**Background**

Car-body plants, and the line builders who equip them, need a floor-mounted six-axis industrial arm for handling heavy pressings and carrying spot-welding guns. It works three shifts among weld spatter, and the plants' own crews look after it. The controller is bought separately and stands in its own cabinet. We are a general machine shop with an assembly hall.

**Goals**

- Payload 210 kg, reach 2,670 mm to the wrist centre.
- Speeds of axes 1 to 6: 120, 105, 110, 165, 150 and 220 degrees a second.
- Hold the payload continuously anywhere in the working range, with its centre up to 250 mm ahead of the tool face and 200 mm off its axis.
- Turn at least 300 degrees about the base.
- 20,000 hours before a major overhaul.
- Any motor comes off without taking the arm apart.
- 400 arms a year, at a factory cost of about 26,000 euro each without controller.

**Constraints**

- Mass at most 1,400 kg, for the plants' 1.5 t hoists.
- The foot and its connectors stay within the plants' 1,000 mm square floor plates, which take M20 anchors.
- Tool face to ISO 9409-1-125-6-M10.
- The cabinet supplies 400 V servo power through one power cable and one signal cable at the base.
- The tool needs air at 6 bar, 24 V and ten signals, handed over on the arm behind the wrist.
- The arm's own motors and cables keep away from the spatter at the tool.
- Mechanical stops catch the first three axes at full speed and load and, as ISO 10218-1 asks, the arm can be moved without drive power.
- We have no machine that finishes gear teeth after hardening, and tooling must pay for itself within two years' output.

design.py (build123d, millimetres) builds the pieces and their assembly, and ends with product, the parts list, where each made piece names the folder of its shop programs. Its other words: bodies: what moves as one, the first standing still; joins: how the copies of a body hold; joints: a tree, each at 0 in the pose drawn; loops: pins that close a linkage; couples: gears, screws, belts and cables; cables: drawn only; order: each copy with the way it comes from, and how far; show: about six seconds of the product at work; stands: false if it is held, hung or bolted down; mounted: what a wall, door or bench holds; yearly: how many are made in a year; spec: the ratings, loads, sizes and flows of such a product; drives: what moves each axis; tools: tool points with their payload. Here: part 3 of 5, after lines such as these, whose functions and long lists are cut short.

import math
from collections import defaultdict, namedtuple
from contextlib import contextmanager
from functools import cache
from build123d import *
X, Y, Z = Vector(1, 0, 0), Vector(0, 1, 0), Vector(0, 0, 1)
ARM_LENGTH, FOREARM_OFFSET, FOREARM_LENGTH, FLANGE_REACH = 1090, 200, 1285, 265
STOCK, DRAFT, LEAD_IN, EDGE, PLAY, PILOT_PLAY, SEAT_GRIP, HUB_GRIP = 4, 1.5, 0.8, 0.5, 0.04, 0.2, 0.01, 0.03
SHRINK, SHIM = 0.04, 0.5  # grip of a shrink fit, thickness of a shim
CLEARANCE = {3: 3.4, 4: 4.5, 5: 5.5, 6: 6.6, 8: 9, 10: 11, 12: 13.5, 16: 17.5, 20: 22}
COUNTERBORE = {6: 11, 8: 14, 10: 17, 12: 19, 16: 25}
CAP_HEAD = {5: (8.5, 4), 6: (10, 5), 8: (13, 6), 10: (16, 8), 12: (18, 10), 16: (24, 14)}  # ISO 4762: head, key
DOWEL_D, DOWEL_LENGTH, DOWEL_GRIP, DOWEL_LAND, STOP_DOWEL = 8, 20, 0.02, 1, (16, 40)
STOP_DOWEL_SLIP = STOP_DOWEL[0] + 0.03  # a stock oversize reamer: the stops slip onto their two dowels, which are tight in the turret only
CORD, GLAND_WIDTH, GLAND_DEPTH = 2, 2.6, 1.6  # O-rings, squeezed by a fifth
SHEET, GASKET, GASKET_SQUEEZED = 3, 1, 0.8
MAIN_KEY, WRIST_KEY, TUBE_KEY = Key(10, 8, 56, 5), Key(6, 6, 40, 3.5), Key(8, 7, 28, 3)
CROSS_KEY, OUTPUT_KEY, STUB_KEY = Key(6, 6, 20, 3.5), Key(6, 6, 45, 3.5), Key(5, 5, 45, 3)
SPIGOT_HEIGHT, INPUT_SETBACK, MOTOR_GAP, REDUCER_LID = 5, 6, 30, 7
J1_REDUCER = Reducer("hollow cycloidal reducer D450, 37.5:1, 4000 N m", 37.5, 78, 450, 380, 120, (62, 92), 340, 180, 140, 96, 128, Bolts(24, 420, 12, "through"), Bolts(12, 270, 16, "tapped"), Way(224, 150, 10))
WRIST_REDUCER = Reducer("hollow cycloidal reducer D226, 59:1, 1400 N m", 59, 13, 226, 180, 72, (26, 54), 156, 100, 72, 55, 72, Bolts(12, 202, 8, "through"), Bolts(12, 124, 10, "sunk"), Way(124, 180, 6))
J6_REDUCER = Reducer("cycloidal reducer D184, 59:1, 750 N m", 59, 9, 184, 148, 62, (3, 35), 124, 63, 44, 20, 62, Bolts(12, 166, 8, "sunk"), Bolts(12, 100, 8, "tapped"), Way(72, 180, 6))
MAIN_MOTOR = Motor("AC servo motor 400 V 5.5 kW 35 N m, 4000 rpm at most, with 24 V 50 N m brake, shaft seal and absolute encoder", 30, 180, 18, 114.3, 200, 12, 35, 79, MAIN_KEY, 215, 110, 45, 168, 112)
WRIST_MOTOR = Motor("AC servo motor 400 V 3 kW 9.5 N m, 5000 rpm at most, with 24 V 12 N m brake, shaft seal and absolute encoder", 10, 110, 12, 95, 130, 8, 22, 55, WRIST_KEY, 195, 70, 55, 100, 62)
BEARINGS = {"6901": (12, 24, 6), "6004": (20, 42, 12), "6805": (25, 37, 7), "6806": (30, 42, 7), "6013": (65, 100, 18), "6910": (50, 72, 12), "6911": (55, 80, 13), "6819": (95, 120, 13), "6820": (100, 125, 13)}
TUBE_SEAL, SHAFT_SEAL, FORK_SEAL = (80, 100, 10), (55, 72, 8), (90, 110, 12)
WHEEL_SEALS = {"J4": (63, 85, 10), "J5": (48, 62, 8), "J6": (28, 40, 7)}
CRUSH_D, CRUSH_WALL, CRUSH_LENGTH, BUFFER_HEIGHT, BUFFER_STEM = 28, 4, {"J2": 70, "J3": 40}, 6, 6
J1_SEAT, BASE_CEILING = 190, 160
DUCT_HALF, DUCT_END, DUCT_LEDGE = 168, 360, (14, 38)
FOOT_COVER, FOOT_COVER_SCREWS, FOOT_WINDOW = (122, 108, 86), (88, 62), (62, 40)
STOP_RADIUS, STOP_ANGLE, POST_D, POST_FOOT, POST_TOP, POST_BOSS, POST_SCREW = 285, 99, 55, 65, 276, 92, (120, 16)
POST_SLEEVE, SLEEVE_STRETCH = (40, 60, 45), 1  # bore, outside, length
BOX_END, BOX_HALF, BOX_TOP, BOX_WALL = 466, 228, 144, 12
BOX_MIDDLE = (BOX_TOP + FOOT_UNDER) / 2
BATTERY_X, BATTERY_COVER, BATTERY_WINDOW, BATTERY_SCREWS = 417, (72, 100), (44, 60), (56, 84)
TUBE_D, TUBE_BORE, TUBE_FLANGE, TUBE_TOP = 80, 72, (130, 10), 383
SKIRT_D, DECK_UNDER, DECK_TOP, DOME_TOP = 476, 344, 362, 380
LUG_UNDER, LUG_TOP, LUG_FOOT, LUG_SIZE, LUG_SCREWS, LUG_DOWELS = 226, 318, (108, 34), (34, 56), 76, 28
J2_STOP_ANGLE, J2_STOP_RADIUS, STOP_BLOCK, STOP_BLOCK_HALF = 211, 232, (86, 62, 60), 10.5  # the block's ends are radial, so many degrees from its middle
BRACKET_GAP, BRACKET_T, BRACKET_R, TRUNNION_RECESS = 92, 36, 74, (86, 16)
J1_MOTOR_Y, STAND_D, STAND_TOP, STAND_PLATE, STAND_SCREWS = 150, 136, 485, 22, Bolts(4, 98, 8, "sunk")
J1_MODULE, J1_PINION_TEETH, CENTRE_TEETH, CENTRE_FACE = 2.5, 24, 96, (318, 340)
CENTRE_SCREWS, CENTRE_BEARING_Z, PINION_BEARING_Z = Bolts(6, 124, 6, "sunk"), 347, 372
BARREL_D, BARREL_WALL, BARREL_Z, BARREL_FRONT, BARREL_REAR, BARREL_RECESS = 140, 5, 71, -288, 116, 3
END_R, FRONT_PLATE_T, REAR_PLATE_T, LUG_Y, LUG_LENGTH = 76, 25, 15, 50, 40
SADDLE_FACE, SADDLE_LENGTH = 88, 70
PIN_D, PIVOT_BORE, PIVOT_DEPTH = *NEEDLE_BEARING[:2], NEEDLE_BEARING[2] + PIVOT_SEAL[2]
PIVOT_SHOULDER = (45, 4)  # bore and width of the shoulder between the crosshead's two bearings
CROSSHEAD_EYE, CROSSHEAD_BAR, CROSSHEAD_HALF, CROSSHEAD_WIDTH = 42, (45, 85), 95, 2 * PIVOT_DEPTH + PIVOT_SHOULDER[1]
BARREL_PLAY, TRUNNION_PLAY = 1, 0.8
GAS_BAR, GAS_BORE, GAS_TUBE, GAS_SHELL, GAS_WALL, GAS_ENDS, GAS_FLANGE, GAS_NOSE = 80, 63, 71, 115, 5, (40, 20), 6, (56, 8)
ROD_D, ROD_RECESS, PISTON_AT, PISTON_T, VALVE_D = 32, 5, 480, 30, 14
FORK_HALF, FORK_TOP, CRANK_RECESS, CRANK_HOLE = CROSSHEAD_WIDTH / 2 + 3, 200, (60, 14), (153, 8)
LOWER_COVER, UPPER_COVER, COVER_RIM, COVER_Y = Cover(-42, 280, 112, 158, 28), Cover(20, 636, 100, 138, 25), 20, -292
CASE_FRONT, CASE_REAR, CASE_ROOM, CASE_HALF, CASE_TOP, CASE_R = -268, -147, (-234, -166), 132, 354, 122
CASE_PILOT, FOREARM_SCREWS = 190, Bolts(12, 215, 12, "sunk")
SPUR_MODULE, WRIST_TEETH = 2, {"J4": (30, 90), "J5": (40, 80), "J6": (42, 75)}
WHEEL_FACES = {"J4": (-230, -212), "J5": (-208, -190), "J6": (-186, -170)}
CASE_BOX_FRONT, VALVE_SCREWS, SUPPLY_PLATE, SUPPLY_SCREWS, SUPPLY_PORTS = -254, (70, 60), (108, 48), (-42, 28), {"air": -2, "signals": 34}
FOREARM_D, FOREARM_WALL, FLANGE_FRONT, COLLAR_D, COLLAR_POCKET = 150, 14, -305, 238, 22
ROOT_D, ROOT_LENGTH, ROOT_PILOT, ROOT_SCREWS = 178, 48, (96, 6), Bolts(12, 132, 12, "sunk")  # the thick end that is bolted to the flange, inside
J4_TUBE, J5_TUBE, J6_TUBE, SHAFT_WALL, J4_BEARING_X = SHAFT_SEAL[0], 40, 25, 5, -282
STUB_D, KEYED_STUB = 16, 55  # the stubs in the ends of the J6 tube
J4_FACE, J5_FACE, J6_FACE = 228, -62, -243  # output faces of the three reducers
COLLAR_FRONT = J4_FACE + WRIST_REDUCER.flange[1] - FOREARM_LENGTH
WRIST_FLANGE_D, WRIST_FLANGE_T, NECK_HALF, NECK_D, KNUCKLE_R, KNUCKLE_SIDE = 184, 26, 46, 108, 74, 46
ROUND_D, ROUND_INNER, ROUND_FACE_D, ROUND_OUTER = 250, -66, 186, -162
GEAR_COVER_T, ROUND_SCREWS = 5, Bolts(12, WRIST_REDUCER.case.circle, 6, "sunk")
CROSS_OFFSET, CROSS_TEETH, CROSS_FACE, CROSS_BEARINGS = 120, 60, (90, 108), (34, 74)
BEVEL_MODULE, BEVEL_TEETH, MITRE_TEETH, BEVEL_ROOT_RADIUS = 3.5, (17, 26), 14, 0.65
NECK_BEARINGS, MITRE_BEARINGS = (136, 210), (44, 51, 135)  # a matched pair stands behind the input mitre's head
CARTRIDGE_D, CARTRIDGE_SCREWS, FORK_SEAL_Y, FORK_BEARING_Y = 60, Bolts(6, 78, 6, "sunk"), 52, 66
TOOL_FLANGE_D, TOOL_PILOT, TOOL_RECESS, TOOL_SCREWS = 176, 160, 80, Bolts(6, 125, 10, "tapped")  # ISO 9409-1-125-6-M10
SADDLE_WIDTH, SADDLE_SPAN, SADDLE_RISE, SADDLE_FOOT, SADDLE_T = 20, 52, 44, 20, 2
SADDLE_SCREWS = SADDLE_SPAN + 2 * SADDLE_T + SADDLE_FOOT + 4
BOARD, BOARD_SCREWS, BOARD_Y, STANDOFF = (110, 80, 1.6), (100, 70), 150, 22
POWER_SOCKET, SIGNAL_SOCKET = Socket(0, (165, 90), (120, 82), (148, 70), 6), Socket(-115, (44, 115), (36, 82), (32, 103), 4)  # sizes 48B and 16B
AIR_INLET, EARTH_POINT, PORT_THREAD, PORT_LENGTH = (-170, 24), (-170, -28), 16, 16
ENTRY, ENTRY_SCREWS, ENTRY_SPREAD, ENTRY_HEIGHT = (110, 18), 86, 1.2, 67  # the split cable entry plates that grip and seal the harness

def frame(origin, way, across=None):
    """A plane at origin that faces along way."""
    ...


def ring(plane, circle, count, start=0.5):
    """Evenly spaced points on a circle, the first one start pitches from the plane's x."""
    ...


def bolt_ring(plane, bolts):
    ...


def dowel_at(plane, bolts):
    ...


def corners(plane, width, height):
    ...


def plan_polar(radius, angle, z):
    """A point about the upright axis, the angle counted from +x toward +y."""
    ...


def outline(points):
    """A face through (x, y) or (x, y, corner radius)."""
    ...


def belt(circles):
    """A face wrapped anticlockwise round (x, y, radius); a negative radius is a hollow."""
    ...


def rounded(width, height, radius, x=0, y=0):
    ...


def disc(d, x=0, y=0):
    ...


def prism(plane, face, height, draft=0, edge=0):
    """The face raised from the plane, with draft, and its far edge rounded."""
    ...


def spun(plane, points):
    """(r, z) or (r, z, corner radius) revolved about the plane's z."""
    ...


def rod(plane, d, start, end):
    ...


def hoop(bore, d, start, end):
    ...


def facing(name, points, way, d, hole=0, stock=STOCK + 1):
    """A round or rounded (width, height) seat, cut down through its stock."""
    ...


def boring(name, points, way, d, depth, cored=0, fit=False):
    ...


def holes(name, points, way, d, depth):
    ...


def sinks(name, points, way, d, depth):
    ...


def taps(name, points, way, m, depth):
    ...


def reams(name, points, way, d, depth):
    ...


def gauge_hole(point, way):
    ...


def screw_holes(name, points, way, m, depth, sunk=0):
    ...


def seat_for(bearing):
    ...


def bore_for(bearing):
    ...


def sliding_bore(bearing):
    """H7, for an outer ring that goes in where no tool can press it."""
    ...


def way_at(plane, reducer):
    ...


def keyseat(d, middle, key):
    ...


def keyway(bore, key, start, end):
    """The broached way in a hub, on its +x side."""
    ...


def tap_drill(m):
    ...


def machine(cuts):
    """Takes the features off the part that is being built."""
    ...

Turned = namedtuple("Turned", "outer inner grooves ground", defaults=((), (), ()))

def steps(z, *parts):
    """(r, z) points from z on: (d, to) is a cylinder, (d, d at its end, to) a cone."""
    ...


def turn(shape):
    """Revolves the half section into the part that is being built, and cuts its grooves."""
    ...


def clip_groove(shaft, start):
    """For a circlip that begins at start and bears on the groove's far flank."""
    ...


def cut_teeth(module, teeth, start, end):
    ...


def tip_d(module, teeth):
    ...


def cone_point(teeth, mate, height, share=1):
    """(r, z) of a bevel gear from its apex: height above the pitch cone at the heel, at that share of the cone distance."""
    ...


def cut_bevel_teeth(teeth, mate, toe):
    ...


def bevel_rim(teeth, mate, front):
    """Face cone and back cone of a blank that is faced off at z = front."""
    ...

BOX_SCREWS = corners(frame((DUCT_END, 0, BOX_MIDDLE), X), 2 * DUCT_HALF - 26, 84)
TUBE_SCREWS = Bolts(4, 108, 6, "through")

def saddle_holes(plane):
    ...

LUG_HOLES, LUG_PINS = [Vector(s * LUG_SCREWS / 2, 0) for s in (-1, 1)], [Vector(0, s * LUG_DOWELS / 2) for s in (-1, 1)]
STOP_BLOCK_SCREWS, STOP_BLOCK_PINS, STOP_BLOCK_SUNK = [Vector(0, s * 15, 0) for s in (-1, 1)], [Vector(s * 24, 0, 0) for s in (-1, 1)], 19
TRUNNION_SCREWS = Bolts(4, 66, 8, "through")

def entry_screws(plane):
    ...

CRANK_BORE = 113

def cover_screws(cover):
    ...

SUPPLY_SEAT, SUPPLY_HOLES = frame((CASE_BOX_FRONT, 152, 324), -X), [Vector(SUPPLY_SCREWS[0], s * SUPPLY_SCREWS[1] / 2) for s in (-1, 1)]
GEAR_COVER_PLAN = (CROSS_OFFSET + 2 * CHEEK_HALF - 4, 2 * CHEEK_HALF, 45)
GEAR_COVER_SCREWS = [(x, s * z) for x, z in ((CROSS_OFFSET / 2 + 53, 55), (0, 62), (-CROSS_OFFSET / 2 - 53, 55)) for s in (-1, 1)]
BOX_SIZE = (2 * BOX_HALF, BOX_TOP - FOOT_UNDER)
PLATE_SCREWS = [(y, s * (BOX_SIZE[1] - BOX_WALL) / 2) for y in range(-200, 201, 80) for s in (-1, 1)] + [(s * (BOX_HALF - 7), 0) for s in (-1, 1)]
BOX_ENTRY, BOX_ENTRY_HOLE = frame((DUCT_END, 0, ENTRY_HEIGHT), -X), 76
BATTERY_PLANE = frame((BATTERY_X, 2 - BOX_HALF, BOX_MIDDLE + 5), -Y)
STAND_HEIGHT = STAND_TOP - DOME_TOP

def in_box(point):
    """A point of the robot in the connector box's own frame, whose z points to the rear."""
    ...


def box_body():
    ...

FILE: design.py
@cache
def box_room():
    with BuildPart() as part:
        add(prism(Plane.XY.offset(20), rounded(BOX_SIZE[0] - 2 * BOX_WALL, BOX_SIZE[1] - 2 * BOX_WALL, 12), DUCT_END - BOX_END - 10, 1, 5))
        add(prism(Plane((0, ENTRY_HEIGHT - BOX_MIDDLE, 0)), disc(BOX_ENTRY_HOLE + 2), DUCT_END - BOX_END - 24, 1))
    return part.part


def box_cuts():
    seat = frame(in_box(BATTERY_PLANE.origin), -X, Z)
    return [
        facing("base side", [Vector(0, 0, DUCT_END - BOX_END)], -Z, (BOX_SIZE[0] + 8, BOX_SIZE[1] + 8)),
        *screw_holes("box screws", [in_box(p) for p in BOX_SCREWS], -Z, 8, 11),
        taps("cable entry", [in_box(p) for p in entry_screws(BOX_ENTRY)], -Z, 5, 12),
        facing("plate rim", [Vector()], Z, (BOX_SIZE[0] + 8, BOX_SIZE[1] + 8)),
        taps("connector plate", [Vector(*p) for p in PLATE_SCREWS], Z, 5, 12),
        facing("battery cover seat", [seat.origin], -X, (BATTERY_COVER[1] + 10, BATTERY_COVER[0] + 10)),
        boring("battery window", [seat.origin], -X, BATTERY_WINDOW[::-1], BOX_WALL + 1),
        taps("battery cover", corners(seat, *BATTERY_SCREWS), -X, 5, BOX_WALL + 3),
    ]


@cache
def make_connector_box():
    with BuildPart() as part:
        add(box_body())
        add(box_room(), mode=Mode.SUBTRACT)
        machine(box_cuts())
    return part.part


@cache
def stand_body():
    under, r = STAND_HEIGHT - STAND_PLATE, STAND_D / 2
    with BuildPart() as part:
        add(spun(Plane.XY, [(0, -STOCK), (r - 1, -STOCK), (r + 1, under - 18, 16), (r + 18, under + 1), (0, under + 1)]))
        add(prism(Plane.XY.offset(STAND_HEIGHT + STOCK), rounded(MAIN_MOTOR.square, MAIN_MOTOR.square, 14), -STAND_PLATE - STOCK, DRAFT, 3))
    return part.part


@cache
def stand_room():
    return rod(Plane.XY, 70, -24, STAND_HEIGHT + 24)


def stand_cuts():
    top = Plane.XY.offset(STAND_HEIGHT)
    return [
        facing("motor seat", [top.origin], Z, (MAIN_MOTOR.square + 8,) * 2),
        boring("motor pilot", [top.origin], Z, MAIN_MOTOR.spigot, 4, 68, fit=True),
        taps("motor screws", ring(top, MAIN_MOTOR.circle, 4), Z, 12, STAND_PLATE + 4),
        sinks("stand screws", bolt_ring(top.offset(-4), STAND_SCREWS), Z, COUNTERBORE[8], 15),
        facing("foot", [Vector()], -Z, STAND_D + 2, 68),
        boring("pinion bearing", [Vector()], -Z, BEARINGS["6911"][1], PINION_BEARING_Z + BEARINGS["6911"][2] - DOME_TOP, 68, fit=True),
        holes("stand screws", bolt_ring(Plane.XY, STAND_SCREWS), -Z, CLEARANCE[8], STAND_HEIGHT - 18.5),
    ]


@cache
def make_motor_stand():
    with BuildPart() as part:
        add(stand_body())
        add(stand_room(), mode=Mode.SUBTRACT)
        machine(stand_cuts())
    return part.part


# ================================================================ sheet pieces
def pierce(points, d):
    with Locations(*points):
        Hole(d / 2)


def flat_corners(width, height):
    return corners(Plane.XY, width, height)


BUTTONS = [(BOARD_Y + i * 30, j * 16) for i in (-1, 0, 1) for j in (1, -1)]
BOARD_POSTS = [p + X * BOARD_Y for p in flat_corners(*BOARD_SCREWS)]
BATTERY_PACK, BATTERY_PACK_SCREWS = (34, 54, 20), [(0, -18), (0, 18)]
WRIST_GREASE = [(0, 0), (-CROSS_OFFSET / 2 - 35, 0)]


def gear_cover_cuts():
    return [taps("grease", [Vector(*p, GEAR_COVER_T) for p in WRIST_GREASE], Z, 8, GEAR_COVER_T + 3)]


@cache
def make_connector_plate():
    with BuildPart() as part:
        extrude(rounded(*BOX_SIZE, 6), SHEET)
        pierce(PLATE_SCREWS, CLEARANCE[5])
        pierce(BUTTONS, 10.4)
        pierce(BOARD_POSTS, CLEARANCE[3])
        for socket in (POWER_SOCKET, SIGNAL_SOCKET):
            extrude(rounded(*socket.cutout, 3, socket.y), SHEET, mode=Mode.SUBTRACT)
            pierce([p + X * socket.y for p in flat_corners(*socket.screws)], CLEARANCE[socket.m])
        pierce([AIR_INLET], PORT_THREAD + 0.5)
        pierce([EARTH_POINT], CLEARANCE[6])
    return part.part


@cache
def make_connector_plate_gasket():
    with BuildPart() as part:
        extrude(rounded(*BOX_SIZE, 6), GASKET)
        extrude(rounded(BOX_SIZE[0] - 2 * BOX_WALL, BOX_SIZE[1] - 2 * BOX_WALL, 12), GASKET, mode=Mode.SUBTRACT)
        pierce(PLATE_SCREWS, CLEARANCE[5])
    return part.part


@cache
def make_supply_plate():
    with BuildPart() as part:
        extrude(rounded(*SUPPLY_PLATE, 6), SHEET)
        pierce(SUPPLY_HOLES, CLEARANCE[5])
        pierce([(x, 0) for x in SUPPLY_PORTS.values()], PORT_THREAD + 0.5)
    return part.part


@cache
def make_foot_cover():
    wide, narrow, height = (v / 2 for v in FOOT_COVER)
    with BuildPart() as part:
        extrude(outline([(-wide, -height, 4), (wide, -height, 4), (narrow, height, 4), (-narrow, height, 4)]), SHEET)
        pierce(flat_corners(*FOOT_COVER_SCREWS), CLEARANCE[5])
    return part.part


@cache
def make_battery_cover():
    with BuildPart() as part:
        extrude(rounded(*BATTERY_COVER, 8), SHEET)
        pierce(flat_corners(*BATTERY_SCREWS), CLEARANCE[5])
        pierce(BATTERY_PACK_SCREWS, CLEARANCE[3])
    return part.part


@cache
def make_battery_cover_gasket():
    with BuildPart() as part:
        extrude(rounded(*BATTERY_COVER, 8), GASKET)
        extrude(rounded(*BATTERY_WINDOW, 11), GASKET, mode=Mode.SUBTRACT)
        pierce(flat_corners(*BATTERY_SCREWS), CLEARANCE[5])
    return part.part


def arm_cover(cover):
    with BuildPart() as part:
        extrude(rounded(cover.width, cover.height, cover.radius), SHEET)
        pierce(flat_corners(*cover_screws(cover)), CLEARANCE[5])
    return part.part


@cache
def make_lower_arm_cover():
    return arm_cover(LOWER_COVER)


@cache
def make_upper_arm_cover():
    return arm_cover(UPPER_COVER)


@cache
def make_gear_cover():
    with BuildPart() as part:
        extrude(rounded(*GEAR_COVER_PLAN), GEAR_COVER_T)
        pierce(GEAR_COVER_SCREWS, CLEARANCE[5])
        machine(gear_cover_cuts())
    return part.part


@cache
def make_gear_cover_gasket():
    with BuildPart() as part:
        extrude(rounded(*GEAR_COVER_PLAN), GASKET)
        pierce(GEAR_COVER_SCREWS, CLEARANCE[5])
        pierce([(s * CROSS_OFFSET / 2, 0) for s in (-1, 1)], tip_d(SPUR_MODULE, CROSS_TEETH) + 6)
    return part.part


SADDLE_BEND, SADDLE_END = 3, SADDLE_SCREWS / 2 + SADDLE_FOOT / 2


@cache
def make_harness_saddle():
    half, t, r = SADDLE_SPAN / 2, SADDLE_T, SADDLE_BEND
    inside = [(SADDLE_END, 0), (half, 0, r + t), (half, SADDLE_RISE, r)]
    outside = [(SADDLE_END, t), (half + t, t, r), (half + t, SADDLE_RISE + t, r + t)]
    across = lambda points: points + [(-p[0], *p[1:]) for p in points[::-1]]
    with BuildPart() as part:
        extrude(Plane.XZ * outline(across(inside) + across(outside)[::-1]), SADDLE_WIDTH / 2, both=True)
        pierce(saddle_holes(Plane.XY), CLEARANCE[6])
    return part.part


@cache
def make_brake_board():
    with BuildPart() as part:
        extrude(rounded(*BOARD[:2], 0), BOARD[2])
        pierce(flat_corners(*BOARD_SCREWS), 3.2)
    return part.part


# ================================================================ milled pieces: an outline, a height and its features
Milled = namedtuple("Milled", "plan height cuts")
BARRELS = [Vector(0, s * BARREL_Z) for s in (-1, 1)]
LUGS = [Vector(s * LUG_Y, 0) for s in (-1, 1)]


def valley_plan(face, half):
    """What lies in the valley between the two barrels, out to that face."""
    return (rounded(face - 30, 2 * half, 0, (face + 30) / 2) - [disc(BARREL_D, *tuple(p)[:2]) for p in BARRELS]).face()


def end_plate(thickness, recess, in_seats):
    plan = (rounded(2 * LUG_Y + 40, 40, 19) + [disc(2 * END_R, *tuple(p)[:2]) for p in BARRELS]).face()
    plan = plan.fillet_2d(11, plan.vertices().filter_by(lambda v: 15 < abs(v.Y) < 21 and abs(v.X) > 45 and abs(math.hypot(v.X, abs(v.Y) - BARREL_Z) - END_R) < 0.01))
    top = Z * thickness
    return Milled(plan, thickness, [
        boring("barrel seats", [p + top for p in BARRELS], Z, BARREL_D + BARREL_PLAY, recess),
        in_seats([p + top - Z * recess for p in BARRELS]),
        *screw_holes("lug screws", [p + top for p in LUGS], Z, 16, thickness),
    ])


def crosshead():
    eye, (front, rear), half, width = CROSSHEAD_EYE, CROSSHEAD_BAR, CROSSHEAD_HALF, CROSSHEAD_WIDTH
    plan = outline([(-eye, -eye, eye - 1), (front, -eye, 12), (front, -half, 6), (rear, -half, 6), (rear, half, 6), (front, half, 6), (front, eye, 12), (-eye, eye, eye - 1)])
    rods = [p + Vector(rear, 0, width / 2) for p in BARRELS]
    return Milled(plan, width, [
        boring("shoulder", [Z * width], Z, PIVOT_SHOULDER[0], width + 0.5, fit=True),
        boring("outer bearing seat", [Z * width], Z, PIVOT_BORE - SEAT_GRIP, PIVOT_DEPTH, PIVOT_SHOULDER[0], fit=True),
        boring("inner bearing seat, centred on the shoulder's bore", [Vector()], -Z, PIVOT_BORE - SEAT_GRIP, PIVOT_DEPTH, PIVOT_SHOULDER[0], fit=True),
        sinks("rod seats", rods, X, ROD_D + 0.5, ROD_RECESS),
        holes("rod screws", rods, X, CLEARANCE[16], rear - front + 1),
        taps("grease", [Vector(0, eye, width / 2)], Y, 8, eye - PIVOT_SHOULDER[0] / 2 + 3),
    ])


def stop_block():
    _, width, height = STOP_BLOCK
    half = lambda inward: (J2_STOP_RADIUS - inward) * math.tan(math.radians(STOP_BLOCK_HALF))
    return Milled(outline([(s * half(y), y, 5) for s, y in ((-1, -width / 2), (1, -width / 2), (1, width / 2), (-1, width / 2))]), height, [
        *screw_holes("screws", [p + Z * height for p in STOP_BLOCK_SCREWS], Z, 12, height, STOP_BLOCK_SUNK),
        reams("dowels", STOP_BLOCK_PINS, -Z, STOP_DOWEL_SLIP, STOP_DOWEL[1] / 2 + 1),
    ])

def stop_lug():
    (length, foot), half, tip, middle = LUG_FOOT, LUG_SIZE[0] / 2, LUG_TOP - LUG_UNDER, LUG_SIZE[1] / 2
    plan = outline([(-length / 2, 0), (length / 2, 0), (length / 2, foot, 2), (half, foot, 11), (half, tip, 3), (-half, tip, 3), (-half, foot, 11), (-length / 2, foot, 2)])
    return Milled(plan, LUG_SIZE[1], [
        *screw_holes("screws", [Vector(p.X, foot, middle) for p in LUG_HOLES], Y, 16, foot, 17),
        reams("dowels", [Vector(0, 0, middle + p.Y) for p in LUG_PINS], -Y, STOP_DOWEL_SLIP, STOP_DOWEL[1] / 2 + 1),
    ])


MILLED = {
    "front plate": lambda: end_plate(FRONT_PLATE_T, BARREL_RECESS, lambda seats: boring("noses of the gas springs", seats, Z, GAS_NOSE[0], FRONT_PLATE_T - BARREL_RECESS + 0.5, fit=True)),
    "rear plate": lambda: end_plate(REAR_PLATE_T, BARREL_RECESS + GAS_FLANGE, lambda seats: holes("charging valves", seats, Z, VALVE_D + 8, REAR_PLATE_T - GAS_FLANGE - 2)),
    "crosshead": crosshead,
    "trunnion saddle": lambda: Milled(valley_plan(SADDLE_FACE, 40), SADDLE_LENGTH, [boring("bearing seat", [Vector(SADDLE_FACE, 0, SADDLE_LENGTH / 2)], X, PIVOT_BORE - SEAT_GRIP, PIVOT_DEPTH, fit=True)]),
    "barrel lug": lambda: Milled(valley_plan(LUG_Y + 18, 26), LUG_LENGTH, [taps("end plate", [Vector(LUG_Y, 0, LUG_LENGTH)], Z, 16, LUG_LENGTH + 4)]),
    "stop block": stop_block,
    "stop lug": stop_lug,
}


def milled(name):
    plan, height, cuts = MILLED[name]()
    with BuildPart() as part:
        extrude(plan, height, dir=Z)
        machine(cuts)
    return part.part


@cache
def make_front_plate():
    return milled("front plate")


@cache
def make_rear_plate():
    return milled("rear plate")


@cache
def make_crosshead():
    return milled("crosshead")


@cache
def make_trunnion_saddle():
    return milled("trunnion saddle")


@cache
def make_barrel_lug():
    return milled("barrel lug")


@cache
def make_stop_lug():
    return milled("stop lug")


@cache
def make_stop_block():
    return milled("stop block")


# ================================================================ sawn pieces
BARREL_LENGTH = BARREL_REAR - BARREL_FRONT + 2 * BARREL_RECESS - BARREL_PLAY
Shaft = namedtuple("Shaft", "d front rear ground socket")
# As the wrist slides on, the three tubes find their keys one after another, 10 or more apart; each is turned to suit through its motor's port.
# The J6 tube would whirl above 3800 rpm, and runs at 2160
J4_SHAFT, J5_SHAFT, J6_SHAFT = Shaft(J4_TUBE, -1052, -282, 90, 48), Shaft(J5_TUBE, -1100, -232, 50, 46), Shaft(J6_TUBE, -1133, -212, 0, KEYED_STUB + 5)
J6_LENGTH = J6_SHAFT.rear - J6_SHAFT.front
J6_KEYWAYS = [(0, KEYED_STUB), (J6_LENGTH - KEYED_STUB, J6_LENGTH)]
SHAFT_KEY_AT, GROUND_OFF, SHAFT_LEAD_IN = 19, 0.05, (0.45, 3)
SEAL_TRACK = [COLLAR_FRONT + COLLAR_POCKET + SHAFT_SEAL[2] / 2 - J4_SHAFT.front + z for z in (-10, 10)]  # hardened on the J4 tube


def tube(d, wall, length):
    with BuildPart() as part:
        with BuildSketch():
            Circle(d / 2)
            Circle(d / 2 - wall, mode=Mode.SUBTRACT)
        extrude(amount=length)
    return part.part


@cache
def make_barrel():
    return tube(BARREL_D, BARREL_WALL, BARREL_LENGTH)


def socket_d(shaft):
    return shaft.d - 1


def ground_ends(shaft):
    """(r, z) of the front end, which slides into a keyed hub behind a lead-in, and of the rear end, on which its wheel is shrunk."""
    front, rear, length = shaft.d - GROUND_OFF, socket_d(shaft) + SHRINK, shaft.rear - shaft.front
    return steps(0, (front - 2 * SHAFT_LEAD_IN[0], front, SHAFT_LEAD_IN[1]), (front, shaft.ground)), steps(length - shaft.socket - 4, (rear, length))


def drive_tube(shaft):
    with BuildPart() as part:
        add(tube(shaft.d, SHAFT_WALL, shaft.rear - shaft.front))
        add([spun(Plane.XY, [*end, (shaft.d, end[-1][1]), (shaft.d, end[0][1])]) for end in ground_ends(shaft)], mode=Mode.SUBTRACT)
        machine([keyseat(shaft.d, SHAFT_KEY_AT, TUBE_KEY)])
    return part.part


def j6_shaft_cuts():
    return [reams("stub", [Z * z], way, STUB_D, J6_SHAFT.socket) for z, way in ((0, -Z), (J6_LENGTH, Z))]


@cache
def make_j4_shaft():
    return drive_tube(J4_SHAFT)


@cache
def make_j5_shaft():
    return drive_tube(J5_SHAFT)


@cache
def make_j6_shaft():
    with BuildPart() as part:
        add(tube(J6_TUBE, SHAFT_WALL, J6_LENGTH))
        machine(j6_shaft_cuts())
        add([keyway(STUB_D, STUB_KEY, *span) for span in J6_KEYWAYS], mode=Mode.SUBTRACT)
    return part.part


# ================================================================ turned pieces
def round_screws(plane):
    """The round cover has screws of its own, beside those that hold the reducer."""
    return ring(plane, ROUND_SCREWS.circle, ROUND_SCREWS.count, 0.75)


TUBE_LENGTH = TUBE_TOP - BASE_CEILING
CABLE_TUBE = Turned(steps(-TUBE_FLANGE[1], (TUBE_FLANGE[0], 0), (TUBE_D, TUBE_LENGTH)), steps(-TUBE_FLANGE[1], (TUBE_BORE + 6, TUBE_BORE, -7), (TUBE_BORE, TUBE_LENGTH - 2), (TUBE_BORE, TUBE_BORE + 4, TUBE_LENGTH)))
CABLE_TUBE_CUTS = screw_holes("screws", bolt_ring(Plane.XY.offset(-TUBE_FLANGE[1]), TUBE_SCREWS), -Z, 6, TUBE_FLANGE[1])
# The pivot pins are case-hardened and ground, since the needles run on them. The trunnion pins' ends locate the balancer sideways
PIN_HEAD, PIN_SHOULDER, JOURNAL_D = 6, BRACKET_T - TRUNNION_RECESS[1] + 2, PIN_D - PLAY / 2
PIN_REACH = BRACKET_GAP + BRACKET_T - TRUNNION_RECESS[1] - SADDLE_FACE + PIVOT_DEPTH - TRUNNION_PLAY
TRUNNION_PIN = Turned(steps(-PIN_REACH, (JOURNAL_D - 2, JOURNAL_D, 2 - PIN_REACH), (JOURNAL_D, -PIN_SHOULDER), (PIVOT_BORE - PLAY, 0), (TRUNNION_RECESS[0] - 4, PIN_HEAD)), ground=[JOURNAL_D, PIVOT_BORE - PLAY])
TRUNNION_PIN_CUTS = [
    *screw_holes("screws", bolt_ring(Plane.XY.offset(PIN_HEAD), TRUNNION_SCREWS), Z, 8, PIN_HEAD),
    taps("grease nipple and puller", [Z * PIN_HEAD], Z, 8, 14),
    holes("grease way", [Z * PIN_HEAD], Z, tap_drill(8), PIN_HEAD + PIN_REACH + 1),
]
# The crank pin stands on the floor of its bore with its head clear of the outer cheek, so its screw puts no load on the fork
CRANK_PIN = Turned(steps(-CRANK_BORE, (JOURNAL_D - 2, JOURNAL_D, 2 - CRANK_BORE), (JOURNAL_D, 1), (CRANK_RECESS[0] - 2, 9)), steps(-CRANK_BORE, (CLEARANCE[16], -7), (COUNTERBORE[16], 9)), ground=[JOURNAL_D])
SLEEVE_AT = POST_TOP - POST_FOOT - POST_SLEEVE[2] - 3
STOP_POST = Turned(steps(0, (POST_D - PLAY, SLEEVE_AT), (POST_SLEEVE[0] + SLEEVE_STRETCH, POST_TOP - POST_FOOT)))
CRUSH_TUBES = {axis: Turned(steps(0, (CRUSH_D, length)), steps(0, (0, CRUSH_WALL), (CRUSH_D - 2 * CRUSH_WALL, length))) for axis, length in CRUSH_LENGTH.items()}
CRUSH_TUBE_CUTS = screw_holes("screw", [Vector()], -Z, 8, CRUSH_WALL)
# The flange's pilot (H7/g6), bearing seat and seal bore are turned in one chucking, so the wheels lie within 0.03 of the gear case's axis
FLANGE_T, FLANGE_PILOT, FLANGE_SUNK, J4_BEARING_SEAT = CASE_FRONT - FLANGE_FRONT, 6, 13, J4_BEARING_X - CASE_FRONT
J4_SEAL_SEAT = J4_BEARING_SEAT - 2 - WHEEL_SEALS["J4"][2]
FOREARM_FLANGE = Turned(
    steps(-FLANGE_T - ROOT_PILOT[1], (ROOT_PILOT[0] - PLAY, -FLANGE_T), (2 * CASE_R - 6, 2 * CASE_R + 2, 4 - FLANGE_T), (2 * CASE_R + 2, 0), (CASE_PILOT - PLAY, FLANGE_PILOT)),
    steps(-FLANGE_T - ROOT_PILOT[1], (WHEEL_SEALS["J4"][0] + 9, J4_SEAL_SEAT), (WHEEL_SEALS["J4"][1], J4_BEARING_SEAT), (sliding_bore("6013"), FLANGE_PILOT)))
FOREARM_FLANGE_CUTS = [
    *screw_holes("case screws", bolt_ring(Plane.XY.offset(-FLANGE_T), FOREARM_SCREWS), -Z, FOREARM_SCREWS.m, FLANGE_T, FLANGE_SUNK),
    *screw_holes("root screws", bolt_ring(Plane.XY.offset(FLANGE_PILOT), ROOT_SCREWS), Z, ROOT_SCREWS.m, FLANGE_T + FLANGE_PILOT, FLANGE_SUNK),
    reams("case dowel", dowel_at(Plane.XY, FOREARM_SCREWS), Z, DOWEL_D, DOWEL_LENGTH / 2 + 1),
    reams("root dowel", dowel_at(Plane.XY.offset(-FLANGE_T), ROOT_SCREWS), -Z, DOWEL_D, DOWEL_LENGTH / 2 + 1),
]
RING_T = WRIST_REDUCER.flange[0] - 4
COLLAR_RING = Turned(steps(-RING_T, (WRIST_REDUCER.d - 8, WRIST_REDUCER.d - 5, 6 - RING_T), (WRIST_REDUCER.d - 5, 0)), steps(-RING_T, (WRIST_REDUCER.pilot, 0)))
COLLAR_RING_CUTS = screw_holes("screws", bolt_ring(Plane.XY.offset(-RING_T), WRIST_REDUCER.case), -Z, 8, RING_T, 9)
ROUND_HEIGHT, ROUND_GRIP = J5_FACE - WRIST_REDUCER.flange[1] - ROUND_OUTER, 15
ROUND_COVER = Turned(steps(0, (ROUND_D, 17), (ROUND_D, ROUND_D - 14, 24), (ROUND_D - 14, 24), (ROUND_FACE_D, ROUND_HEIGHT - 3), (ROUND_FACE_D, ROUND_FACE_D - 6, ROUND_HEIGHT)), steps(0, (WRIST_REDUCER.pilot, 20), (90, 32), (0, ROUND_HEIGHT)))
ROUND_COVER_CUTS = [
    *screw_holes("screws", round_screws(Plane.XY.offset(24)), Z, ROUND_SCREWS.m, 24, 24 - ROUND_GRIP),
    sinks("room for the reducer's screws", bolt_ring(Plane.XY, WRIST_REDUCER.case), -Z, COUNTERBORE[8] + 1, 9),
]
TOOL_T = FLANGE_REACH + J6_FACE
TOOL_FLANGE = Turned(steps(0, (TOOL_FLANGE_D, TOOL_T - 6), (TOOL_PILOT - PLAY, TOOL_T)), steps(0, (J6_REDUCER.spigot, SPIGOT_HEIGHT + 1), (0, TOOL_T - 8), (TOOL_RECESS, TOOL_T)))
TOOL_FACE, J6_WAY_DEPTH = Plane.XY.offset(TOOL_T), 7
J6_OUTLET = frame(plan_polar(TOOL_FLANGE_D / 2, J6_REDUCER.way.angle, J6_WAY_DEPTH), plan_polar(1, J6_REDUCER.way.angle, 0))
TOOL_FLANGE_CUTS = [
    *screw_holes("carrier screws", bolt_ring(TOOL_FACE, J6_REDUCER.carrier), Z, J6_REDUCER.carrier.m, TOOL_T, 9),
    taps("tool screws", bolt_ring(TOOL_FACE, TOOL_SCREWS), Z, 10, TOOL_T + 3),
    reams("tool dowel", dowel_at(TOOL_FACE, TOOL_SCREWS), Z, 10, 12),
    reams("carrier dowel", dowel_at(Plane.XY, J6_REDUCER.carrier), -Z, DOWEL_D, DOWEL_LENGTH / 2 + 1),
    gauge_hole((0, -TOOL_FLANGE_D / 2, 8), -Y),
    holes("grease outlet", [J6_OUTLET.origin], J6_OUTLET.z_dir, tap_drill(8), (TOOL_FLANGE_D - J6_REDUCER.way.circle) / 2),
    holes("grease way", [way_at(Plane.XY, J6_REDUCER)], -Z, J6_REDUCER.way.d, J6_WAY_DEPTH + 1),
    taps("grease outlet", [J6_OUTLET.origin], J6_OUTLET.z_dir, 8, 11),
]
CARTRIDGE_TOP, CARTRIDGE_LIP = CROSS_BEARINGS[1] + BEARINGS["6004"][2] - KNUCKLE_SIDE, FORK_BEARING_Y + BEARINGS["6819"][2] - KNUCKLE_SIDE
CARTRIDGE_FOOT, CARTRIDGE_SUNK, CARTRIDGE_WAYS = CROSS_BEARINGS[0] - KNUCKLE_SIDE, 9, (51, 5)  # the grease passes the bearings by two ways: circle, size
FORK_TRACK = FORK_SEAL_Y + FORK_SEAL[2] - KNUCKLE_SIDE
CARTRIDGE = Turned(
    steps(CARTRIDGE_FOOT, (CARTRIDGE_D - PLAY, 0), (FORK_SEAL[0] - 2, FORK_SEAL[0], 3), (FORK_SEAL[0], FORK_TRACK), (seat_for("6819"), CARTRIDGE_LIP), (101, CARTRIDGE_LIP + 4), (CARTRIDGE_D, CARTRIDGE_TOP)),
    steps(CARTRIDGE_FOOT, (bore_for("6004"), 0), (34, CROSS_BEARINGS[1] - KNUCKLE_SIDE), (bore_for("6004"), CARTRIDGE_TOP)),
    ground=[CARTRIDGE_D - PLAY, FORK_SEAL[0], seat_for("6819"), -bore_for("6004")])
CARTRIDGE_CUTS = [
    *screw_holes("screws", bolt_ring(Plane.XY.offset(CARTRIDGE_LIP + 4), CARTRIDGE_SCREWS), Z, 6, CARTRIDGE_LIP + 4, CARTRIDGE_SUNK),
    *[holes("grease ways", ring(Plane.XY.offset(z), CARTRIDGE_WAYS[0], 2, 0), way, CARTRIDGE_WAYS[1], (CARTRIDGE_TOP - CARTRIDGE_FOOT) / 2 + 1) for z, way in ((CARTRIDGE_TOP, Z), (CARTRIDGE_FOOT, -Z))],
]
SPACER_LENGTH = NECK_BEARINGS[1] - NECK_BEARINGS[0] - BEARINGS["6911"][2]
BEARING_SPACER = Turned(steps(0, (62, SPACER_LENGTH)), steps(0, (BEARINGS["6911"][0] + 0.2, SPACER_LENGTH)))


def turned(shape, cuts=()):
    with BuildPart() as part:
        turn(shape)
        machine(cuts)
    return part.part


@cache
def make_cable_tube():
    return turned(CABLE_TUBE, CABLE_TUBE_CUTS)


@cache
def make_trunnion_pin():
    return turned(TRUNNION_PIN, TRUNNION_PIN_CUTS)


@cache
def make_crank_pin():
    return turned(CRANK_PIN)


@cache
def make_j2_crush_tube():
    return turned(CRUSH_TUBES["J2"], CRUSH_TUBE_CUTS)


@cache
def make_j3_crush_tube():
    return turned(CRUSH_TUBES["J3"], CRUSH_TUBE_CUTS)


@cache
def make_stop_post():
    return turned(STOP_POST)


@cache
def make_forearm_flange():
    return turned(FOREARM_FLANGE, FOREARM_FLANGE_CUTS)


@cache
def make_collar_ring():
    return turned(COLLAR_RING, COLLAR_RING_CUTS)


@cache
def make_round_cover():
    return turned(ROUND_COVER, ROUND_COVER_CUTS)


@cache
def make_tool_flange():
    return turned(TOOL_FLANGE, TOOL_FLANGE_CUTS)


@cache
def make_bearing_cartridge():
    return turned(CARTRIDGE, CARTRIDGE_CUTS)


@cache
def make_bearing_spacer():
    return turned(BEARING_SPACER)


# ================================================================ gears
# teeth: (module, teeth, from, to) of a spur gear, or (teeth, mate's teeth, toe as a share of the cone) of a bevel gear
# socket: (bore, key, from, to) of a keyway
Gear = namedtuple("Gear", "blank teeth socket cuts", defaults=(None, ()))
PINION_HUB, SET_SCREW_AT, PILOT_SEAT = 42, -16, CASE_ROOM[0] - CASE_REAR - 2


def wrist_pinion(axis):
    teeth, (start, end) = WRIST_TEETH[axis][0], (WHEEL_FACES[axis][0] - CASE_REAR - 1, WHEEL_FACES[axis][1] - CASE_REAR + 1)
    body, bored = ((tip_d(SPUR_MODULE, teeth), end), (PINION_HUB, -6)), -WRIST_MOTOR.shaft_length - 4
    if axis == "J4":  # its teeth lie beyond the motor's shaft, so a pin at its tip runs in a bearing
        tip = PILOT_SEAT - BEARINGS["6901"][2]
        blank = Turned(steps(tip, (seat_for("6901"), PILOT_SEAT), (15, start), *body), steps(tip, (0, bored), (WRIST_MOTOR.shaft, -6)), ground=[seat_for("6901"), -WRIST_MOTOR.shaft])
    else:
        blank = Turned(steps(start, *body), steps(start, (WRIST_MOTOR.shaft, -6)), ground=[-WRIST_MOTOR.shaft])
    socket = (WRIST_MOTOR.shaft, WRIST_KEY, bored + 5 if axis == "J4" else start, -6)
    return Gear(blank, (SPUR_MODULE, teeth, start, end), socket, [taps("set screw", [Vector(PINION_HUB / 2, 0, SET_SCREW_AT)], X, 6, 9.5)])


def wrist_wheel(axis, front, rear, inner, ground, cuts=()):
    """z = 0 is the front face of the teeth; front and rear are the steps of its hubs."""
    teeth, width = WRIST_TEETH[axis][1], WHEEL_FACES[axis][1] - WHEEL_FACES[axis][0]
    return Gear(Turned(steps(*front, (tip_d(SPUR_MODULE, teeth), width), *rear), steps(front[0], *inner), ground=ground), (SPUR_MODULE, teeth, 0, width), None, cuts)


J1_TEETH_AT, PINION_SEAT = (CENTRE_FACE[0] - STAND_TOP - 1, CENTRE_FACE[1] - STAND_TOP + 1), PINION_BEARING_Z - STAND_TOP
J1_PINION = Gear(
    Turned(steps(J1_TEETH_AT[0], (tip_d(J1_MODULE, J1_PINION_TEETH), J1_TEETH_AT[1]), (61, PINION_SEAT), (seat_for("6911"), PINION_SEAT + 20), (54, -8)),
           steps(J1_TEETH_AT[0], (0, -90), (MAIN_MOTOR.shaft, -8)), [(52, J1_TEETH_AT[1], 18), clip_groove(55, PINION_SEAT + BEARINGS["6911"][2])], [seat_for("6911"), -MAIN_MOTOR.shaft]),
    (J1_MODULE, J1_PINION_TEETH, *J1_TEETH_AT), (MAIN_MOTOR.shaft, MAIN_KEY, -74, -8))
CENTRE_WIDTH, CENTRE_SEAT = CENTRE_FACE[1] - CENTRE_FACE[0], CENTRE_BEARING_Z - CENTRE_FACE[0]
CENTRE_GEAR = Gear(
    Turned(steps(-4, (J1_REDUCER.bore - PLAY, 0), (tip_d(J1_MODULE, CENTRE_TEETH), CENTRE_WIDTH), (107, CENTRE_SEAT), (seat_for("6820"), CENTRE_SEAT + BEARINGS["6820"][2])),
           steps(-4, (TUBE_D + 6, CENTRE_SEAT + BEARINGS["6820"][2])), ground=[J1_REDUCER.bore - PLAY, seat_for("6820")]),
    (J1_MODULE, CENTRE_TEETH, 0, CENTRE_WIDTH), None, screw_holes("screws", bolt_ring(Plane.XY.offset(CENTRE_WIDTH), CENTRE_SCREWS), Z, 6, CENTRE_WIDTH, 7))
PINIONS = {axis: wrist_pinion(axis) for axis in WRIST_TEETH}
# Each wheel's hub is the track of a seal, and the J4 and J5 wheels carry the seal of the next one in
(J4_TRACK, _, _), (J5_TRACK, J5_SEAL_BORE, _), (J6_TRACK, J6_SEAL_BORE, _) = WHEEL_SEALS.values()
WHEEL_SEAL_AT = {"J4": CASE_FRONT + J4_SEAL_SEAT, "J5": -240, "J6": -206}
J4_WHEEL = wrist_wheel(
    "J4", (-100, (J4_TRACK - 3, J4_TRACK, -96), (J4_TRACK, -54), (seat_for("6013"), -34), (75, -28), (80, 0)), (),
    ((socket_d(J4_SHAFT), J4_SHAFT.socket - 100), (50, WHEEL_SEAL_AT["J5"] - WHEEL_FACES["J4"][0]), (J5_SEAL_BORE, 6), (sliding_bore("6910"), 18)),
    [J4_TRACK, seat_for("6013"), -J5_SEAL_BORE, -sliding_bore("6910"), -socket_d(J4_SHAFT)])
J5_WHEEL = wrist_wheel(
    "J5", (-70, (J5_TRACK - 3, J5_TRACK, -66), (J5_TRACK, -20), (seat_for("6910"), -4), (56.5, 0)), (),
    ((socket_d(J5_SHAFT), J5_SHAFT.socket - 70), (31, WHEEL_SEAL_AT["J6"] - WHEEL_FACES["J5"][0]), (J6_SEAL_BORE, 11), (sliding_bore("6806"), 18)),
    [J5_TRACK, seat_for("6910"), -J6_SEAL_BORE, -sliding_bore("6806"), -socket_d(J5_SHAFT)])
PRESSED_STUB, SLIDING_STUB, J6_HUB = STUB_D + SEAT_GRIP, STUB_D - 0.01, J6_SHAFT.rear - WHEEL_FACES["J6"][0]
WHEEL_KEY_AT = J6_HUB - KEYED_STUB / 2
J6_WHEEL = wrist_wheel(
    "J6", (J6_HUB - KEYED_STUB, (12, PRESSED_STUB, J6_HUB - KEYED_STUB + 2), (PRESSED_STUB, J6_HUB), (J6_TUBE, J6_TRACK, J6_HUB + 4), (J6_TRACK, -13), (seat_for("6806"), -4), (33.5, 0)),
    ((25, 20), (seat_for("6004"), 20 + BEARINGS["6004"][2])), (), [PRESSED_STUB, J6_TRACK, seat_for("6806"), seat_for("6004")], [keyseat(STUB_D, WHEEL_KEY_AT, STUB_KEY)])
# The cross gears are drawn onto their shafts by a bolt in the shaft's end. The fit holds 100 N m at the least against J6's peak of 38, so the key only clocks them
CROSS_WIDTH, CROSS_HUB, CROSS_BORE = CROSS_FACE[1] - CROSS_FACE[0], CROSS_BEARINGS[1] + BEARINGS["6004"][2] - CROSS_FACE[0], seat_for("6004") - HUB_GRIP
CROSS_HUB_D = 30  # it closes over the keyway, and bears on the inner ring only
CROSS_GEAR = Gear(
    Turned(steps(CROSS_HUB, (CROSS_HUB_D, 0), (tip_d(SPUR_MODULE, CROSS_TEETH), CROSS_WIDTH)), steps(CROSS_HUB, (CROSS_BORE, CROSS_WIDTH)), ground=[-CROSS_BORE]),
    (SPUR_MODULE, CROSS_TEETH, 0, CROSS_WIDTH), (BEARINGS["6004"][0], CROSS_KEY, CROSS_HUB, CROSS_WIDTH),
    [holes("for a puller and the cartridge's screws", bolt_ring(Plane.XY.offset(CROSS_WIDTH), CARTRIDGE_SCREWS), Z, 18, CROSS_WIDTH + 1)])


def bevel_head(teeth, mate, front, *shank):
    rim = bevel_rim(teeth, mate, front)
    return rim + steps(rim[-1][1], *shank)


# Each bevel gear has a shim behind its shoulder and a second under its circlip. They are chosen at assembly, in steps of 0.1 and about 1 together:
# the first moves the gear up to 0.5 either way to set contact and backlash, and the second takes up the end play
MITRE, MITRE_FRONT = (MITRE_TEETH, MITRE_TEETH, 0.72), 19.8
CROSS_KEY_AT, OUTPUT_SHOULDER, OUTPUT_END = (sum(CROSS_FACE) + CROSS_HUB) / 2, -J6_FACE - J6_REDUCER.input_end - CROSS_OFFSET, -J6_FACE - INPUT_SETBACK - CROSS_OFFSET
INPUT_END, PINION_END, PINION_SOCKET = MITRE_BEARINGS[2] + BEARINGS["6805"][2], NECK_BEARINGS[1] + BEARINGS["6911"][2], 183
OUTPUT_KEY_AT, OUTPUT_SEAT = (OUTPUT_SHOULDER + OUTPUT_END) / 2, J6_REDUCER.bore + SEAT_GRIP
STUB_ROOT = J6_SHAFT.front + FOREARM_LENGTH - 2
STUB_END, STUB_KEY_AT = STUB_ROOT + KEYED_STUB, STUB_ROOT + KEYED_STUB / 2 + 1
INPUT_MITRE = Gear(
    Turned(bevel_head(*MITRE[:2], MITRE_FRONT, (28.5, MITRE_BEARINGS[0] - SHIM), (seat_for("6805"), STUB_ROOT), (SLIDING_STUB, STUB_END - 3), (SLIDING_STUB, 11, STUB_END)), (), [clip_groove(25, INPUT_END + SHIM)], [seat_for("6805"), SLIDING_STUB]),
    MITRE, None, [keyseat(STUB_D, STUB_KEY_AT, STUB_KEY)])
CROSS_MITRE = Gear(
    Turned(bevel_head(*MITRE[:2], MITRE_FRONT, (26.5, CROSS_BEARINGS[0] - SHIM), (seat_for("6004"), CROSS_FACE[1] + 4)), (), [clip_groove(20, CROSS_FACE[1] + SHIM)], [seat_for("6004")]),
    MITRE, None, [keyseat(20, CROSS_KEY_AT, CROSS_KEY), taps("draw bolt", [Z * (CROSS_FACE[1] + 4)], Z, 8, 14)])
OUTPUT_MITRE = Gear(
    Turned(bevel_head(*MITRE[:2], MITRE_FRONT, (30, OUTPUT_SHOULDER - SHIM), (OUTPUT_SEAT, OUTPUT_END + 4)), (), [clip_groove(20, OUTPUT_END + SHIM)], [OUTPUT_SEAT]),
    MITRE, None, [keyseat(J6_REDUCER.bore, OUTPUT_KEY_AT, OUTPUT_KEY)])
J5_BEVEL_PINION = Gear(
    Turned(bevel_rim(*BEVEL_TEETH, 38.3)[:2] + steps(47.5, (60, NECK_BEARINGS[0] - SHIM), (seat_for("6911"), PINION_END + 6)),
           steps(38.3, (bore_for("6805"), MITRE_BEARINGS[1] + BEARINGS["6805"][2]), (32, MITRE_BEARINGS[2]), (bore_for("6805"), PINION_SOCKET), (J5_TUBE, PINION_END + 6)),
           [(48, 48.4, 12), clip_groove(55, PINION_END + SHIM)], [seat_for("6911"), -bore_for("6805")]),
    (*BEVEL_TEETH, 0.8), (J5_TUBE, TUBE_KEY, PINION_SOCKET, PINION_END + 6))
J5_SHOULDER, J5_END = INPUT_SETBACK - J5_FACE, WRIST_REDUCER.input_end - J5_FACE
J5_TOE = cone_point(*BEVEL_TEETH[::-1], BEVEL_MODULE, 0.8)
J5_BEVEL_GEAR = Gear(
    Turned(bevel_rim(*BEVEL_TEETH[::-1], J5_TOE[1]) + [(cone_point(*BEVEL_TEETH[::-1], -1.5 * BEVEL_MODULE)[0] - 4, 40)] + steps(40, (64, J5_SHOULDER - SHIM), (WRIST_REDUCER.bore - PLAY, J5_END + 6)),
           [(J5_TOE[0] - 0.6, J5_TOE[1]), (32, 30)] + steps(30, (36, J5_END + 6)), [clip_groove(55, J5_END + SHIM)], [WRIST_REDUCER.bore - PLAY]),
    (*BEVEL_TEETH[::-1], 0.8), None, [keyseat(WRIST_REDUCER.bore, J5_SHOULDER + 30, TUBE_KEY)])


def geared(gear):
    with BuildPart() as part:
        turn(gear.blank)
        (cut_teeth if len(gear.teeth) == 4 else cut_bevel_teeth)(*gear.teeth)
        if gear.socket:
            add(keyway(*gear.socket), mode=Mode.SUBTRACT, clean=False)
        machine(gear.cuts)
    return part.part


@cache
def make_j1_pinion():
    return geared(J1_PINION)


@cache
def make_centre_gear():
    return geared(CENTRE_GEAR)


@cache
def make_j4_pinion():
    return geared(PINIONS["J4"])


@cache
def make_j5_pinion():
    return geared(PINIONS["J5"])


@cache
def make_j6_pinion():
    return geared(PINIONS["J6"])


@cache
def make_j4_wheel():
    return geared(J4_WHEEL)


@cache
def make_j5_wheel():
    return geared(J5_WHEEL)


@cache
def make_j6_wheel():
    return geared(J6_WHEEL)


@cache
def make_cross_gear():
    return geared(CROSS_GEAR)


@cache
def make_input_mitre():
    return geared(INPUT_MITRE)


@cache
def make_cross_mitre():
    return geared(CROSS_MITRE)


@cache
def make_output_mitre():
    return geared(OUTPUT_MITRE)


@cache
def make_j5_bevel_pinion():
    return geared(J5_BEVEL_PINION)


@cache
def make_j5_bevel_gear():
    return geared(J5_BEVEL_GEAR)


# ================================================================ bought parts
def reducer_sizes(reducer):
    """Outside of the main bearings, their bore, and where along z the front and rear one lie."""
    wall, width, end = (reducer.pilot - reducer.hub) / 4, round(reducer.length / 6), reducer.length - REDUCER_LID - 6
    return reducer.pilot - 2 * wall, reducer.hub - min(2 * wall, 16) + 4, (14, 14 + width), (end - width, end)


def carrier_bolt(reducer):
    """Length of a carrier's through bolts, and the height of their seat."""
    m = reducer.carrier.m
    length = (reducer.length - REDUCER_LID + 0.4 * m - 1) // 10 * 10
    return int(length), length - round(1.4 * m)


def face_ring(reducer):
    """Middle of the O-ring in a carrier's face: outside bolts that come from the grease room, inside the others."""
    bolts = reducer.carrier
    return bolts.circle + (CLEARANCE[bolts.m] + 6) * (1 if bolts.fixing == "sunk" else -1)


def gland(d):
    return hoop(d - GLAND_WIDTH, d + GLAND_WIDTH, 0, GLAND_DEPTH)


def face_seal(d):
    """The O-ring in a gland, before it is squeezed."""
    return Solid.make_torus(d / 2, CORD / 2, Plane.XY.offset(GLAND_DEPTH - CORD / 2))


def reducer_key(reducer):
    return {35: MAIN_KEY, 55: TUBE_KEY, 20: OUTPUT_KEY}.get(reducer.bore)


def reducer_taps(reducer, part):
    """(point, way out, thread, depth) of each tapped hole in one part of a reducer."""
    if part == "case" and reducer.case.fixing == "tapped":
        return [(p, Z, reducer.case.m, reducer.flange[1] - reducer.flange[0]) for p in bolt_ring(Plane.XY.offset(reducer.flange[1]), reducer.case)]
    if part == "case" and reducer is WRIST_REDUCER:
        return [(p, Z, ROUND_SCREWS.m, 14) for p in round_screws(Plane.XY.offset(reducer.flange[1]))]
    if part == "carrier" and reducer.carrier.fixing == "tapped":
        return [(p, -Z, reducer.carrier.m, 2 * reducer.carrier.m) for p in bolt_ring(Plane.XY, reducer.carrier)]
    if part == "input" and reducer is J1_REDUCER:
        return [(p, Z, CENTRE_SCREWS.m, 14) for p in bolt_ring(Plane.XY.offset(reducer.input_end), CENTRE_SCREWS)]
    return []


@cache
def make_reducer_part(reducer, part):
    """z = 0 is the carrier's output face, and the input comes from +z. The cycloid stage inside is not drawn"""
    outside, journal, front, rear = reducer_sizes(reducer)
    (low, high), length, pilot = reducer.flange, reducer.length, reducer.pilot - PLAY
    groove, lid, neck = high + min(8, (length - high - 2) / 2), (length - REDUCER_LID + 1, length - 2), reducer.input - 4
    with BuildPart() as unit:
        if part == "case":
            turn(Turned(steps(3, *[(pilot, low)] * (low > 3), (reducer.d, high), (pilot, length - 2)), steps(3, (outside, front[1]), (reducer.hub, rear[0]), (outside, lid[0]), (neck + 2 * PLAY, lid[1])), [(pilot - 3.2, groove - 1.4, 2.8)]))
            if reducer.carrier.fixing == "sunk":  # access to the carrier's bolts
                machine([sinks("", bolt_ring(Plane.XY.offset(lid[1]), reducer.carrier), Z, 2 * reducer.carrier.m - 1, REDUCER_LID - 2)])
            elif reducer.way:  # the grease passes through the lid
                machine([sinks("", ring(Plane.XY.offset(lid[1]), reducer.way.circle, 12), Z, 2 * reducer.way.d, REDUCER_LID - 2)])
            if reducer.case.fixing != "tapped":
                machine([sinks("", bolt_ring(Plane.XY.offset(low), reducer.case), -Z, d, depth) for d, depth in [(CLEARANCE[reducer.case.m], high - low + 0.1), (COUNTERBORE[reducer.case.m], 9)][:1 + (reducer.case.fixing == "sunk")]])
        elif part == "carrier":
            bore = reducer.bore if reducer is J1_REDUCER else reducer.input
            turn(Turned(steps(-SPIGOT_HEIGHT, (reducer.spigot - PLAY, 0), (reducer.hub, front[0] - 0.05), (journal, rear[1] + 0.05), (reducer.hub, lid[0] - 1)), steps(-SPIGOT_HEIGHT, (bore, input_start(reducer) - 0.1), (reducer.input, lid[0] - 1))))
            machine([sinks("", dowel_at(Plane.XY, reducer.carrier), -Z, DOWEL_D + 0.02, DOWEL_LENGTH / 2 + 1)])
            add(gland(face_ring(reducer)), mode=Mode.SUBTRACT)
            if reducer.way:
                circle, _, d = reducer.way
                add([hoop(circle - d - 2, circle + d + 2, lid[0] - 5, lid[0]), rod(frame(way_at(Plane.XY, reducer), Z), d, 0, lid[0] - 3)], mode=Mode.SUBTRACT)
            if reducer.carrier.fixing == "sunk":
                m, back = reducer.carrier.m, bolt_ring(Plane.XY.offset(length), reducer.carrier)
                machine([sinks("", back, Z, CLEARANCE[m], length + 0.1), sinks("", back, Z, COUNTERBORE[m], length - carrier_bolt(reducer)[1])])
        elif part == "input":
            turn(Turned(steps(input_start(reducer), (reducer.input - 2 * PLAY, reducer.input_end)), steps(input_start(reducer), (reducer.bore, reducer.input_end)), [(neck, lid[0] - PLAY, lid[1] - lid[0] + 2 * PLAY)]))
            if reducer_key(reducer):
                add(keyway(reducer.bore, reducer_key(reducer), 0, reducer.input_end + 1), mode=Mode.SUBTRACT)
        elif part == "main bearing":
            turn(Turned(steps(0, (outside, front[1] - front[0])), steps(0, (journal + 0.06, front[1] - front[0]))))
        elif part == "lip seal":
            revolve(Plane.XZ * outline([(reducer.hub / 2, 8), (reducer.hub / 2 + 2, 4), (outside / 2, 4), (outside / 2, 12), (reducer.hub / 2 + 2, 12)]), Axis.Z)
        elif part == "face O-ring":
            add(face_seal(face_ring(reducer)))
        else:
            with Locations((0, 0, groove)):
                Torus(pilot / 2 - 0.6, 1)
        for point, way, m, depth in reducer_taps(reducer, part):
            add(rod(frame(point, way), m, -depth, 0.5), mode=Mode.SUBTRACT, clean=False)
    return unit.part


def input_start(reducer):
    return reducer.length / 2 if reducer is J1_REDUCER else INPUT_SETBACK


def plug_of(motor, kind):
    """The cable's end of a motor's right-angle plug; it leaves along the motor's y."""
    half, size = (motor.square / 2 - 1, 26) if kind == "power" else (motor.cap / 2 - 1, 18)
    return Vector(half + size / 2 + 3, size + 8, motor.length - 62 if kind == "power" else motor.length + motor.cap_length / 2), size

@cache
def make_motor_part(motor, part):
    """z = 0 is the flange's face; the shaft points to -z, with its key on +x."""
    half, length, shaft = motor.square / 2, motor.length, motor.shaft - PLAY / 2
    room, rotor, stack = motor.stator, motor.rotor, (motor.flange + 16, round(0.68 * length))
    with BuildPart() as unit:
        if part == "frame":
            cut = motor.circle / 2 - CAP_HEAD[motor.m][0] / 2 - 3
            extrude(rounded(motor.square, motor.square, motor.square / 14), motor.flange)
            extrude(Plane.XY.offset(motor.flange) * (rounded(2 * half - 2, 2 * half - 2, 0) & Rot(0, 0, 45) * rounded(2 * cut, 2 * cut, 0)).face(), length - motor.flange, dir=Z)
            add(rod(Plane.XY, motor.spigot - PLAY, -3, 0))
            add(gland(motor.spigot + 7), mode=Mode.SUBTRACT)
            add(spun(Plane.XY, [(0, -4), (shaft / 2 + PLAY, -4), (shaft / 2 + PLAY, motor.flange - 2), (motor.shaft, motor.flange - 2), (motor.shaft, motor.flange + 6), (room / 2, motor.flange + 6), (room / 2, length - 8), (motor.shaft, length - 8), (motor.shaft, length + 1), (0, length + 1)]), mode=Mode.SUBTRACT)
            for z in (stack[0] - 6, stack[1] + 2):  # seams of the end shields
                add(prism(Plane.XY.offset(z), (rounded(4 * half, 4 * half, 0) - rounded(2 * half - 4, 2 * half - 4, 0)).face(), 1.5), mode=Mode.SUBTRACT)
            machine([sinks("", ring(Plane.XY, motor.circle, 4), -Z, CLEARANCE[motor.m], motor.flange)])
        elif part == "O-ring":
            add(face_seal(motor.spigot + 7))
        elif part == "stator":
            add(hoop(rotor + 2, room, *stack))
        elif part == "rotor":
            turn(Turned(steps(-motor.shaft_length, (shaft, motor.flange + 6.1), (shaft + 10, stack[0]), (rotor, stack[1]), (shaft + 10, length - 8.1), (shaft, length + 10))))
            reach = (motor.key.length - motor.key.width) / 2
            add(prism(frame((0, 0, -motor.shaft_length / 2 - 2), X, Z), belt([(-reach, 0, motor.key.width / 2 - 0.01), (reach, 0, motor.key.width / 2 - 0.01)]), motor.shaft / 2 + motor.key.height - motor.key.seat))
        elif part == "bearing":
            add(hoop(motor.shaft + PLAY / 2, 2 * motor.shaft - PLAY, PLAY, 8 - PLAY))
        elif part == "brake":
            add(hoop(shaft + 11, room, stack[1] + 12, length - 8))
        elif part == "encoder":
            add(spun(Plane.XY, [(shaft / 2 + 1, length), (motor.cap / 2 + 10, length), (motor.cap / 2, length + 12), (motor.cap / 2, length + motor.cap_length, 5), (0, length + motor.cap_length), (0, length + 11), (shaft / 2 + 1, length + 11)]))
        else:
            end, size = plug_of(motor, part.split()[0])
            add(rod(frame((0, 0, end.Z), X), size - 2, end.X - size / 2 - 3 + (part != "power plug"), end.X))
            add(prism(frame((end.X - size / 2, 0, end.Z + 0.4 * size * (part == "power plug")), X), rounded(size, size * (1.8 if part == "power plug" else 1), 6), size, 0, 4))
            add(rod(frame((end.X, 0, end.Z), Y), size - 6, 0, end.Y))
    return unit.part
